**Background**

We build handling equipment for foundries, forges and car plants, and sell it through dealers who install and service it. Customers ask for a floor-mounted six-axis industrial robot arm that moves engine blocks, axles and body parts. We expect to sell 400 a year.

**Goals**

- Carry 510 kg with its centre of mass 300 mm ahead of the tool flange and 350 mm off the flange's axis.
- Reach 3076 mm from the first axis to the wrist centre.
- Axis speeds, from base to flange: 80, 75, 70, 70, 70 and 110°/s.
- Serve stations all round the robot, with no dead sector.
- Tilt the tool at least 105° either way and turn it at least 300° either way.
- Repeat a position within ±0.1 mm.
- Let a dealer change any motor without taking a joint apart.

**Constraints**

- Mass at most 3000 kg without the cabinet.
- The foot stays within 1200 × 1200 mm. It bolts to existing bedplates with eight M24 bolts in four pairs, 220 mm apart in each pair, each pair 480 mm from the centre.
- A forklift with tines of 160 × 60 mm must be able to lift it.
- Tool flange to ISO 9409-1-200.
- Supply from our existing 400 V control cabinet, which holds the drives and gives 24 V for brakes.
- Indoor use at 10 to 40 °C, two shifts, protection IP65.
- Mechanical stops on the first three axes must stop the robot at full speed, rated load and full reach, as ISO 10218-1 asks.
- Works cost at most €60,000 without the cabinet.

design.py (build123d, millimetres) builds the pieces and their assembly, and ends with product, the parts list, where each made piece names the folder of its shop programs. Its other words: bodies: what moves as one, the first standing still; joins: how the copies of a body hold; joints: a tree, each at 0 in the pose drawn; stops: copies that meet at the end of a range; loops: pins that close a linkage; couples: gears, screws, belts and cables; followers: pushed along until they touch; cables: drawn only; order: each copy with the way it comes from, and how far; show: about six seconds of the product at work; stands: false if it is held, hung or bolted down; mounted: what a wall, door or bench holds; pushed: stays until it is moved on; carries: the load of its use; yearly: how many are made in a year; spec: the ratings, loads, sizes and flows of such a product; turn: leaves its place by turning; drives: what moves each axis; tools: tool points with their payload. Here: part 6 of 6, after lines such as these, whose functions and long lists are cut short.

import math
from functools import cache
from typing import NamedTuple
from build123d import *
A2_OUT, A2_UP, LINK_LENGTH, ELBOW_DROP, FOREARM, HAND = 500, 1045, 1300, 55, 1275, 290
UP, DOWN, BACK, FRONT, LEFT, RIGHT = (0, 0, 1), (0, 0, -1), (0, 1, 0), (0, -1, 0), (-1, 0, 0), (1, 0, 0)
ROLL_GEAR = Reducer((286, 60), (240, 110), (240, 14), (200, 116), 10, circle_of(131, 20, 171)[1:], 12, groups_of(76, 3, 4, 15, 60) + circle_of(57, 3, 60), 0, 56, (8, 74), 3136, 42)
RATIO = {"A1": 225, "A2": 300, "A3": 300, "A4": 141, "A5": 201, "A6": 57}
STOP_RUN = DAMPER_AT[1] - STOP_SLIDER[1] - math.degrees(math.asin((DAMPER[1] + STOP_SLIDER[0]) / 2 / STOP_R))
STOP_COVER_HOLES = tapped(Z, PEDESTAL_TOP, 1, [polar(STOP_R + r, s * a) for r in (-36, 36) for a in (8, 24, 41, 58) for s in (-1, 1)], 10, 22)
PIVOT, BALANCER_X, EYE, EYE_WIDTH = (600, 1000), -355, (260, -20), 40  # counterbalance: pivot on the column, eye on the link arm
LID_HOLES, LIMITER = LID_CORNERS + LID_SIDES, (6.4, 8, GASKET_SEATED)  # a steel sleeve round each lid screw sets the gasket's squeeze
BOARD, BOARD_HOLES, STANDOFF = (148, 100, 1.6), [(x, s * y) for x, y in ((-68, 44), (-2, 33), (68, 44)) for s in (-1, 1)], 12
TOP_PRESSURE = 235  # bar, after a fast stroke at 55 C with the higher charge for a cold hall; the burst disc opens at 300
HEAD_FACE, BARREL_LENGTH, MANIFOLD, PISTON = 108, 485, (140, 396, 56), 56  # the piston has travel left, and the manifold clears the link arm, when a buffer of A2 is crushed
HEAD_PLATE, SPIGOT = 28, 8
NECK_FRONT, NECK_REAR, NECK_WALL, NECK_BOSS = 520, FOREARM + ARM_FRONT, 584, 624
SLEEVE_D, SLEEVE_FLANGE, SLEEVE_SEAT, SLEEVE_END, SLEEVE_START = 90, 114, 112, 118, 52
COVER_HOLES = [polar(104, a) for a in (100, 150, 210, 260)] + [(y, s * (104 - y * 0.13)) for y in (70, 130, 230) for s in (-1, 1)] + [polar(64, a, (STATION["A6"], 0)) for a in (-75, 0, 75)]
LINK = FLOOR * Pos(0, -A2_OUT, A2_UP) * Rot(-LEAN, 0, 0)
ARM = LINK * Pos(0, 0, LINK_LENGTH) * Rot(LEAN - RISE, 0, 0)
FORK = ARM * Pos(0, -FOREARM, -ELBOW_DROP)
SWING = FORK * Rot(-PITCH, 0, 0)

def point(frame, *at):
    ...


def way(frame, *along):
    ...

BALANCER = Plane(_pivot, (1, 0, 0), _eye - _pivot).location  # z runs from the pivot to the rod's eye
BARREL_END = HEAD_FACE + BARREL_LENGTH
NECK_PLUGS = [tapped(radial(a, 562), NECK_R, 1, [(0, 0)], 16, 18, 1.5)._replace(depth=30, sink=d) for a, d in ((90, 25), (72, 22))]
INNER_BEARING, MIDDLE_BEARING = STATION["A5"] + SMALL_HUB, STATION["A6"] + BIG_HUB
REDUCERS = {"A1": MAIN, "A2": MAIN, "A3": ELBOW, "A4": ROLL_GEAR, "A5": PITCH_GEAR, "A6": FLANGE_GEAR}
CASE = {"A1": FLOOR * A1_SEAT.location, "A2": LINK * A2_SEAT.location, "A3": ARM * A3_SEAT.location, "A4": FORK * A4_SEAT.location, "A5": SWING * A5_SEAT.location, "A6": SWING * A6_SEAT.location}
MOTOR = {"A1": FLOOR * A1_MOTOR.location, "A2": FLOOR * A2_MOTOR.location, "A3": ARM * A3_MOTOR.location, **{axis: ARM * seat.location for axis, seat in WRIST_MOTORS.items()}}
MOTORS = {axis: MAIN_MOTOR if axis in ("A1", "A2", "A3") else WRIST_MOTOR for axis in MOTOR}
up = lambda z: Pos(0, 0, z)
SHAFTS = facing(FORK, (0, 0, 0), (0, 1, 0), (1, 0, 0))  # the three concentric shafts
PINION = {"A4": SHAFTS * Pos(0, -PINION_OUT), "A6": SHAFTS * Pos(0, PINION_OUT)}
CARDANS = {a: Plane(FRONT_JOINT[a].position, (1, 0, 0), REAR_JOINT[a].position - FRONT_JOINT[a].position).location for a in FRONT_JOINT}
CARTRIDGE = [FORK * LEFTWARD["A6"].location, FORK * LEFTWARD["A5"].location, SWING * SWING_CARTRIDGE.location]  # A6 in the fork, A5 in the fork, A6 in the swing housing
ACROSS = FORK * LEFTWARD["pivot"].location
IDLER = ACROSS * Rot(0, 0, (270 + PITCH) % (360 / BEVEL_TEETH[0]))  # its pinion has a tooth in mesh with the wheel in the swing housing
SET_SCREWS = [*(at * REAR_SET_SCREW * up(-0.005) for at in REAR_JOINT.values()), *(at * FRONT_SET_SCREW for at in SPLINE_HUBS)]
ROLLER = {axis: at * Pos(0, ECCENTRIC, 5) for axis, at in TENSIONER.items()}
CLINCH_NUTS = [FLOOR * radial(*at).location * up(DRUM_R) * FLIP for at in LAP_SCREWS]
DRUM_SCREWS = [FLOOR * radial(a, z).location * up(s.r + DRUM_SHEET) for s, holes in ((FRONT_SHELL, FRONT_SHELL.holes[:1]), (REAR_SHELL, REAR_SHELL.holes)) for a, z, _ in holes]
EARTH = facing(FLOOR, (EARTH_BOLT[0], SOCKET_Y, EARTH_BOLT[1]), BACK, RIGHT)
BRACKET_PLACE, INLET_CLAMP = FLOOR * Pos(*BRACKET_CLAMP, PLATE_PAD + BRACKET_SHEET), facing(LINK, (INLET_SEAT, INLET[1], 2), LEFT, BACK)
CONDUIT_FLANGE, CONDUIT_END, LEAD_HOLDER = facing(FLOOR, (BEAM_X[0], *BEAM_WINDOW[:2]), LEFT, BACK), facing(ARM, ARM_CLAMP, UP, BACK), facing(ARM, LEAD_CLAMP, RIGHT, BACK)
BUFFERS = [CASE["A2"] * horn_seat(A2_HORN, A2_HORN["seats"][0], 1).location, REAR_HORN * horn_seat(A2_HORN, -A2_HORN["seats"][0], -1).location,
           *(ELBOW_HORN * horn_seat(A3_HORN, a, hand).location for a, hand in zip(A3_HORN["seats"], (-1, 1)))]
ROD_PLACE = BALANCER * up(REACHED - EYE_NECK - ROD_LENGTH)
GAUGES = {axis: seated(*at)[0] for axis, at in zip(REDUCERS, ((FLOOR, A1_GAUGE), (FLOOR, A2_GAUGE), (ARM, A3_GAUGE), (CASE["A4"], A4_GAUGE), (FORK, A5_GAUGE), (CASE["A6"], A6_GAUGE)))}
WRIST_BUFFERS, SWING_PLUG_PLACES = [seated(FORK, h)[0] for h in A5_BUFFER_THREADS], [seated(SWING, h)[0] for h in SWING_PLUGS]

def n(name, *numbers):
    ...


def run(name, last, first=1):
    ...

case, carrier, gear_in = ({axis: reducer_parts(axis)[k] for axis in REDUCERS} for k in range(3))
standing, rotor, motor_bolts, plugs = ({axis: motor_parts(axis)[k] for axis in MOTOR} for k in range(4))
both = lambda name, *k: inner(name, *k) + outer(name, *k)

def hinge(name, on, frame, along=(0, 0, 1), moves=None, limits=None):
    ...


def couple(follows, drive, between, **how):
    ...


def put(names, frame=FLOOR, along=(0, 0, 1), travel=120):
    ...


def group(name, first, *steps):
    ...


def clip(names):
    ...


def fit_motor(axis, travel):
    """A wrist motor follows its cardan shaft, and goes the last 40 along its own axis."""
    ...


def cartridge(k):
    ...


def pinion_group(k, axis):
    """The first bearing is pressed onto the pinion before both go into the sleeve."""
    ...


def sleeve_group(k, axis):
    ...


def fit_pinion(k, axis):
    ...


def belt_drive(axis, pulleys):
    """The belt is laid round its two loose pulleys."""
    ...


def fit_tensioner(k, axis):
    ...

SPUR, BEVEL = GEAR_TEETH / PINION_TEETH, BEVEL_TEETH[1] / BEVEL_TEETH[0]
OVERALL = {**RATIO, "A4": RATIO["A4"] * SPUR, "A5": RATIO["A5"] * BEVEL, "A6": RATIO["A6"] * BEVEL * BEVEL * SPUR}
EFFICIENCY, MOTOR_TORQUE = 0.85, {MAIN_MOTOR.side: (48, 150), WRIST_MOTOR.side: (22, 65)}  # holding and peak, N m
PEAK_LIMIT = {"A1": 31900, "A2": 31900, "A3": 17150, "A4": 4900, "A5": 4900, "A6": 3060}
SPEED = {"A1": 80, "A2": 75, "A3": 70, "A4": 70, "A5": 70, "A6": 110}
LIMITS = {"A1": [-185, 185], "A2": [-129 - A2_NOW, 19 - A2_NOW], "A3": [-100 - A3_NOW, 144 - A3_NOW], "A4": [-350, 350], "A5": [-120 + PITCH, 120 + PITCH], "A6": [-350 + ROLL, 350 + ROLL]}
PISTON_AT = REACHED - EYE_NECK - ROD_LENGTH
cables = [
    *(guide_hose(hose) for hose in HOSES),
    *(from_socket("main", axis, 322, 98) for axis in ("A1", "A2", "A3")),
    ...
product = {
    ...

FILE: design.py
    "joints": [
        hinge("A1", "base", CASE["A1"], moves="column", limits=LIMITS["A1"]),
        hinge("A2", "column", CASE["A2"], moves="link arm", limits=LIMITS["A2"]),
        hinge("A3", "link arm", CASE["A3"], DOWN, "arm", LIMITS["A3"]),
        hinge("A4", "arm", CASE["A4"], moves="fork", limits=LIMITS["A4"]),
        hinge("A5", "fork", CASE["A5"], moves="swing", limits=LIMITS["A5"]),
        hinge("A6", "swing", CASE["A6"], moves="flange", limits=LIMITS["A6"]),
        # What lies on the A4 axis is carried round with the fork, and the idler with the swing housing, so their angles are counted from there
        *(hinge(f"{a} rotor", "column" if a in ("A1", "A2") else "fork" if a == "A5" else "arm", MOTOR[a]) for a in MOTOR),
        *(hinge(f"{a} cardan", "fork" if a == "A5" else "arm", CARDANS[a]) for a in CARDANS), *(hinge(f"{a} pinion", "arm", PINION[a] * up(NECK_WALL)) for a in PINION),
        hinge("A4 input", "arm", SHAFTS * up(NECK_FRONT)), hinge("A5 inner shaft", "fork", SHAFTS * up(INNER_BEARING)), hinge("A6 middle shaft", "fork", SHAFTS * up(MIDDLE_BEARING)),
        hinge("A6 cross shaft", "fork", CARTRIDGE[0] * up(SLEEVE_SEAT)), hinge("A5 cross shaft", "fork", CARTRIDGE[1] * up(SLEEVE_SEAT)),
        hinge("A5 input", "fork", ACROSS), hinge("A6 idler", "swing", ACROSS * up(SLEEVE_SEAT)), hinge("A6 input", "swing", CARTRIDGE[2] * up(SLEEVE_SEAT)),
        *(hinge(f"{a} tensioner", "fork", at) for a, at in ROLLER.items()),
        hinge("counterbalance", "column", BALANCER, (1, 0, 0), "cylinder", [-22, 5]),
        {"name": "stroke", "type": "slide", "on": "cylinder", "moves": "piston", "at": point(ROD_PLACE, 0, 0, 0), "axis": way(BALANCER, 0, 0, 1), "range": [HEAD_FACE + SPIGOT + PISTON - PISTON_AT, BARREL_END - SPIGOT - PISTON_AT]},
        hinge("trailing stop", "base", CASE["A1"], limits=[-STOP_RUN, STOP_RUN]),
    ],
    # The buffers of A2, A3 and A5 meet their lugs 0.3 to 4.5 degrees beyond the controller's range and fold up over 6 to 10 more, and the finger drives the trailing stop into a damper 2 degrees beyond that of A1
    "stops": [{"joint": "trailing stop", "at": s * STOP_RUN, "between": ["Trailing stop-1", damper]} for s, damper in zip((-1, 1), run("Stop damper", 2))]
    + [{"joint": "stroke", "at": HEAD_FACE + SPIGOT + PISTON - PISTON_AT, "between": ["Piston-1", "Rear head-1"]}, {"joint": "stroke", "at": BARREL_END - SPIGOT - PISTON_AT, "between": ["Piston-1", "Manifold-1"]}],
    "followers": [{"joint": "trailing stop", "between": ["Trailing stop-1", "Stop finger-1"], "pushed": True}],
    "loops": [{"between": ["piston", "link arm"], "at": point(LINK, BALANCER_X, *EYE), "axis": [1, 0, 0]}],
    # The A6 motor also turns with A4, through its spur gears, and with A5, through its belt; its chain is listed with those axes at rest
    "couples": [
        couple("A1 rotor", "A1", [gear_in["A1"][0], carrier["A1"][0]], ratio=-RATIO["A1"], unit=True),
        couple("A2 rotor", "A2", [gear_in["A2"][0], case["A2"][0]], ratio=RATIO["A2"], unit=True),
        couple("A3 rotor", "A3", [gear_in["A3"][0], carrier["A3"][0]], ratio=-RATIO["A3"], unit=True),
        couple("A4 input", "A4", [gear_in["A4"][0], carrier["A4"][0]], ratio=-RATIO["A4"], unit=True),
        couple("A4 pinion", "A4 input", ["A4 pinion-1", "A4 gear-1"], ratio=-SPUR),
        couple("A4 cardan", "A4 pinion", ["Cardan tube-1", "Front yoke-1"], ratio=1),
        couple("A4 rotor", "A4 cardan", ["Rear yoke-1", "Cardan tube-1"], ratio=1),
        couple("A5 input", "A5", [gear_in["A5"][0], case["A5"][0]], ratio=-RATIO["A5"], unit=True),
        couple("A5 cross shaft", "A5 input", ["Pulley-2", "Pulley-3"], belt="A5 belt-1"),
        couple("A5 tensioner", "A5 input", ["Tensioner roller-2", "Pulley-3"], belt="A5 belt-1"),
        couple("A5 inner shaft", "A5 cross shaft", ["Small bevel pinion-1", "Small bevel wheel-1"], ratio=-BEVEL),
        couple("A5 cardan", "A5 inner shaft", ["Cardan tube-2", "Front yoke-2"], ratio=1),
        couple("A5 rotor", "A5 cardan", ["Rear yoke-2", "Cardan tube-2"], ratio=1),
        couple("A6 input", "A6", [gear_in["A6"][0], carrier["A6"][0]], ratio=RATIO["A6"], unit=True),
        couple("A6 idler", "A6 input", ["Bevel pinion-2", "Bevel wheel-2"], ratio=-BEVEL),
        couple("A6 cross shaft", "A6 idler", ["Pulley-1", "Idler pulley-1"], belt="A6 belt-1"),
        couple("A6 tensioner", "A6 idler", ["Tensioner roller-1", "Idler pulley-1"], belt="A6 belt-1"),
        couple("A6 middle shaft", "A6 cross shaft", ["Bevel pinion-1", "Bevel wheel-1"], ratio=-BEVEL),
        couple("A6 pinion", "A6 middle shaft", ["A6 pinion-1", "A6 gear-1"], ratio=-SPUR),
        couple("A6 cardan", "A6 pinion", ["Cardan tube-3", "Front yoke-3"], ratio=1),
        couple("A6 rotor", "A6 cardan", ["Rear yoke-3", "Cardan tube-3"], ratio=1),
    ],
    "drives": [{"joint": a, "by": [standing[a][1], rotor[a][0]], "speed": SPEED[a], "brake": True, **({"with": {"A5": "A4", "A6": "A5"}[a]} if a in ("A5", "A6") else {}),
                **{rating: min(round(torque * OVERALL[a] * EFFICIENCY, -1), limit) for rating, limit, torque in zip(("rated", "peak"), (REDUCERS[a].rating, PEAK_LIMIT[a]), MOTOR_TORQUE[MOTORS[a].side])}} for a in MOTOR],
    "tools": [{"on": "Tool flange-1", "at": point(SWING, 0, -HAND, 0), "payload_kg": 510}],
    "carries": [{"on": n("Tool flange"), "newtons": 5000}],
    "cables": cables,
    "order": [
        {"put": n("Base frame")}, put(run("Anchor washer", 8), travel=600), put(run("Anchor bolt", 8), travel=600),
        put(run("Stop damper", 2) + n("Trailing stop")), put(n("Stop cover")), put(run("Stop cover screw", len(STOP_COVER_HOLES.at)) + run("Damper screw", 2) + n("Notch post")),
        put(n("Hose clamp"), travel=400), put(n("Clamp screw", 5, 6), travel=400),
        group("sockets", n("Connector plate"), *(put(run(f"Motor socket{part}", 2) + n(f"Data socket{part}"), along=along) for part, along in (("", BACK), (" nut", FRONT))), put(n("Earth bolt"), EARTH, DOWN), put(n("Earth nut"), EARTH)),
        put(["@sockets"], travel=400), put(run("Connector plate screw", 2), travel=400),
        put(case["A1"] + carrier["A1"], travel=300), put(run("A1 case screw", 20), travel=300),
        group("front shell", n("Front shell"), *(put([nut], at, travel=40) for nut, at in zip(run("Clinch nut", 4), CLINCH_NUTS))), put(["@front shell"], travel=500), put(n("Edge strip")), put(n("Rear shell"), along=BACK, travel=400),
        *(put([screw], at) for screw, at in zip(run("Drum screw", 7), DRUM_SCREWS)),
        group("column", n("Column"), put(n("Finger pin") + n("Hose clamp", 2), along=DOWN), put(n("Stop finger"), along=DOWN), put(run("Finger screw", 2) + n("Clamp screw", 7, 8), along=DOWN, travel=200)),
        put(["@column"], travel=300), put(run("Column screw", 18), travel=800), *(put(n("Long mastering cartridge", k), GAUGES[f"A{k}"], travel=100) for k in (1, 2)), *fit_motor("A1", 800),
        put(n("Cable grommet")), put(n("Conduit flange"), CONDUIT_FLANGE), put(n("Clamp screw", 13, 14), CONDUIT_FLANGE),
        group("junction box", n("Junction box"), put(n("Box vent"), along=RIGHT)), put(["@junction box"], travel=300), put(run("Box screw", 4) + run("Standoff", len(BOARD_HOLES)), travel=300), put(n("Resolver board"), travel=300), put(run("Board screw", len(BOARD_HOLES)), travel=300),
        put(n("Lid gasket"), travel=200), put(run("Lid sleeve", len(LID_HOLES)), travel=200), put(n("Box lid"), travel=200), put(run("Lid screw", len(LID_HOLES)) + run("Resolver gland", 6) + n("Data gland")),
        put(n("Conduit bracket")), put(run("Bracket screw", 2) + n("Bracket clamp")), put(run("Clamp screw", 2)),
        group("link arm", n("Link arm"), put(case["A2"] + carrier["A2"], CASE["A2"]), put(run("A2 case screw", 14) + n("Front horn") + n("Rear horn"), CASE["A2"], travel=200), put(run("A2 horn screw", 6), CASE["A2"], travel=200),
              *(put(n("Buffer", k + 1), BUFFERS[k], travel=40) for k in (0, 1)), put(n("Conduit clamp"), LINK, DOWN, 400), put(n("Clamp screw", 3, 4), INLET_CLAMP, travel=200)),
        put(["@link arm"], along=(-1, 0, 0), travel=450), put(run("Column screw", 36, 19), CASE["A2"], travel=500), *fit_motor("A2", 500),
        group("piston", n("Piston rod"), put(n("Spigot seal"), BALANCER, DOWN), put(n("Piston"), BALANCER, DOWN), put(n("Piston seal"), BALANCER, DOWN), clip(run("Guide ring", 2))),
        group("manifold", n("Manifold"), put(n("Rod bush") + n("Barrel seal"), BALANCER, DOWN), put(n("Rod seal"), BALANCER), put(n("Rod gland"), BALANCER), put(n("Wiper") + run("Gland screw", 4), BALANCER),
              put(n("Port seal", 3), BALANCER, BACK), put(n("Gallery plug"), BALANCER, BACK), put(n("Port seal", 2), BALANCER, FRONT), put(n("Burst disc"), BALANCER, FRONT),
              put(n("Valve seal") + n("Port seal"), BALANCER, LEFT), put(n("Filling valve") + n("Pressure gauge"), BALANCER, LEFT)),
        group("counterbalance", n("Barrel"), put(["@piston"], BALANCER, travel=500), put(["@manifold"], BALANCER, travel=300), put(run("Manifold screw", 4), BALANCER, travel=300), put(run("Accumulator seal", 2), BALANCER, DOWN), put(run("Accumulator", 2), BALANCER, DOWN, 500),
              put(n("Rear head"), BALANCER, DOWN), put(run("Head screw", 4) + n("Breather"), BALANCER, DOWN, 200), put(n("Rod eye"), BALANCER), *(put(both("Eye", k), along=(-1, 0, 0)) for k in (1, 2))),
        {"put": ["@counterbalance"], "turn": {"at": point(LINK, BALANCER_X, *EYE), "axis": RIGHT, "angle": 12}, "path": [[0, 160, 20], [-400, 0, 0]]}, put(run("Pivot pin", 2), along=(-1, 0, 0), travel=250), put(run("Pin screw", 2), along=(-1, 0, 0), travel=300),
        group("inner shaft", n("Inner shaft"), clip(n("Small circlip", 4)), put(both("Web"), SHAFTS, DOWN), put(n("Small shim", 4), SHAFTS, DOWN), put(n("Short key"), SHAFTS, RIGHT), put(n("Small bevel pinion"), SHAFTS, DOWN)),
        group("middle shaft", n("Middle shaft"), clip(n("Large circlip")), put(both("Middle"), SHAFTS, DOWN), put(n("Large shim"), SHAFTS, DOWN), put(n("Low key"), SHAFTS, RIGHT), put(n("Bevel pinion"), SHAFTS, DOWN)),
        *cartridge(1), *cartridge(2), *cartridge(3), belt_drive("A6", n("Idler pulley") + n("Pulley")), belt_drive("A5", n("Pulley", 2, 3)),
        group("idler", n("Idler shaft"), put(both("Idler"), ACROSS, DOWN), put(n("Large shim", 2) + n("Core seal"), ACROSS, DOWN), put(n("Low key", 3), IDLER, RIGHT)),
        group("pivot", n("Pivot sleeve"), put(n("Idler seal"), ACROSS), put(["@idler"], ACROSS, DOWN, 160), put(both("Idler", 2), ACROSS), clip(n("Large circlip", 2)), put(n("Bevel pinion", 2), ACROSS, DOWN), put(n("Low key", 4), IDLER, RIGHT)),
        pinion_group(1, "A4"), pinion_group(2, "A6"), sleeve_group(1, "A4"), sleeve_group(2, "A6"),
        group("neck", n("Wrist neck"), put(both("End"), SHAFTS, DOWN), put(both("Neck"), SHAFTS, DOWN), *fit_pinion(1, "A4"), *fit_pinion(2, "A6"), put(n("Wrist pin"), SHAFTS), *(put(n("Oil plug", k + 1), SHAFTS * NECK_PLUGS[k].on.location) for k in (0, 1))),
        group("A4 reducer", case["A4"] + carrier["A4"] + gear_in["A4"], put(run("Wrist ring screw", 19) + run("Neck screw", 2) + n("Neck pin"), CASE["A4"], travel=250), put(n("Fork pin"), CASE["A4"]), put(n("Mastering cartridge", 2), GAUGES["A4"])),
        group("swing housing", n("Swing housing"), put(both("Swing"), ACROSS), put(n("Swing seal"), ACROSS), *(put([plug], at) for plug, at in zip(run("Swing plug", 2), SWING_PLUG_PLACES)),
              put(["@cartridge 3"], CARTRIDGE[2], travel=200), put(run("Sleeve screw", 12, 9), CARTRIDGE[2]), put(case["A6"] + carrier["A6"] + gear_in["A6"], CASE["A6"]),
              put(run("A6 case screw", 28), CASE["A6"]), put(n("Short mastering cartridge", 2), GAUGES["A6"]), put(n("Tool flange"), CASE["A6"]), put(run("Flange screw", 21) + n("Flange cap"), CASE["A6"]),
              put(case["A5"] + carrier["A5"] + gear_in["A5"], CASE["A5"]), put(run("A5 case screw", 24), CASE["A5"])),
        group("A5 input shaft", n("A5 input shaft"), put(n("Long key", 3), ACROSS, RIGHT)),
        group("wrist", n("Fork"), put(n("Short mastering cartridge"), GAUGES["A5"]), put(n("Oil plug", 3), FORK), *(put([buffer], at) for buffer, at in zip(run("Wrist buffer", 2), WRIST_BUFFERS)),
              put(["@inner shaft"], SHAFTS, travel=250), put(["@middle shaft"], SHAFTS, travel=350), put(["@cartridge 1", "@cartridge 2"], ACROSS, travel=200), put(run("Sleeve screw", 8), ACROSS),
              put(["@A4 reducer"], SHAFTS, travel=300), put(run("Fork screw", len(ROLL_GEAR.carrier_holes)), SHAFTS, travel=300), put(n("A4 gear"), SHAFTS, travel=160), put(n("Low key", 2), SHAFTS, RIGHT, 60), put(n("A6 gear"), SHAFTS), clip(n("Small circlip", 7)), put(["@neck"], SHAFTS, travel=200),
              clip(n("Small circlip", 3)), put(n("Inner shaft seal"), SHAFTS), put(n("Yoke key", 3), SHAFTS, RIGHT, 200), put(run("Spline hub", 3), SHAFTS), put(run("Set screw", 6, 4), SET_SCREWS[3], travel=40), put(["@swing housing"], FORK, (0, -1, 0), 350), put(n("Centring cap") + run("A5 carrier washer", 18), ACROSS, DOWN), put(run("Cap screw", 4) + run("A5 carrier screw", 18), ACROSS, DOWN),
              put(["@A5 input shaft"], ACROSS, travel=320), put(["@pivot"], ACROSS, travel=200), put(run("Sleeve screw", 16, 13), ACROSS), put(["@A6 belt drive"], ACROSS), put(n("Pulley spacer") + n("Tensioner post"), ACROSS), *fit_tensioner(1, "A6"),
              put(n("Short key", 5), ACROSS, RIGHT, 200), put(["@A5 belt drive"], ACROSS), clip(n("Small circlip", 5, 6)), *fit_tensioner(2, "A5"),
              put(both("End", 2), ACROSS), put(run("Cover pin", 2), ACROSS), put(n("Cheek cover"), ACROSS), put(run("Cover screw", len(COVER_HOLES)) + n("Cover cap"), ACROSS)),
        group("arm", n("Arm housing"), put(n("A3 shaft seal"), CASE["A3"]), put(run("Weight bush", 2), along=RIGHT), put(case["A3"] + carrier["A3"], CASE["A3"]), put(run("A3 case screw", 17) + n("Elbow horn"), CASE["A3"], travel=160),
              put(run("A3 horn screw", 3), CASE["A3"], travel=160), *(put(n("Elbow buffer", k - 1), BUFFERS[k], travel=40) for k in (2, 3)), put(n("Mastering cartridge"), GAUGES["A3"])),
        put(["@arm"], along=(1, 0, 0), travel=300), put(run("A3 carrier screw", 18), CASE["A3"], travel=300), *fit_motor("A3", 400), put(["@wrist"], SHAFTS, DOWN, 200),
        *fit_motor("A5", 1400), *fit_motor("A4", 1400), *fit_motor("A6", 1400), put(n("Lead holder"), LEAD_HOLDER, travel=400), put(n("Clamp screw", 11, 12), LEAD_HOLDER, travel=400),
        put(n("Access cap") + n("Rear weight"), along=(1, 0, 0), travel=400), put(run("Weight screw", 3), along=(1, 0, 0), travel=300),
        put(n("Conduit end"), ARM), put(n("Clamp screw", 9, 10), ARM),
    ],
    "show": [{"move": {"A1": -70, "A2": 45, "A3": 0, "A5": 40}, "seconds": 1.3}, {"move": {"A2": 72, "A3": 8, "A5": 36, "A6": 90}, "seconds": 0.9}, {"move": {"A2": 25, "A3": -12, "A5": 60}, "seconds": 0.9},
             {"move": {"A1": 120, "A4": 110, "A5": -50, "A6": -120}, "seconds": 2.4}, {"move": {"A2": 62, "A3": -30, "A4": 180, "A5": -70}, "seconds": 1}],
    "spec": {"grams": 2680000, "volts": 400, "ip": 65, "loads": [{"in": "Barrel-1", "bar": TOP_PRESSURE}], "mates": [["Tool flange-1", "PCD 200"]]},
}
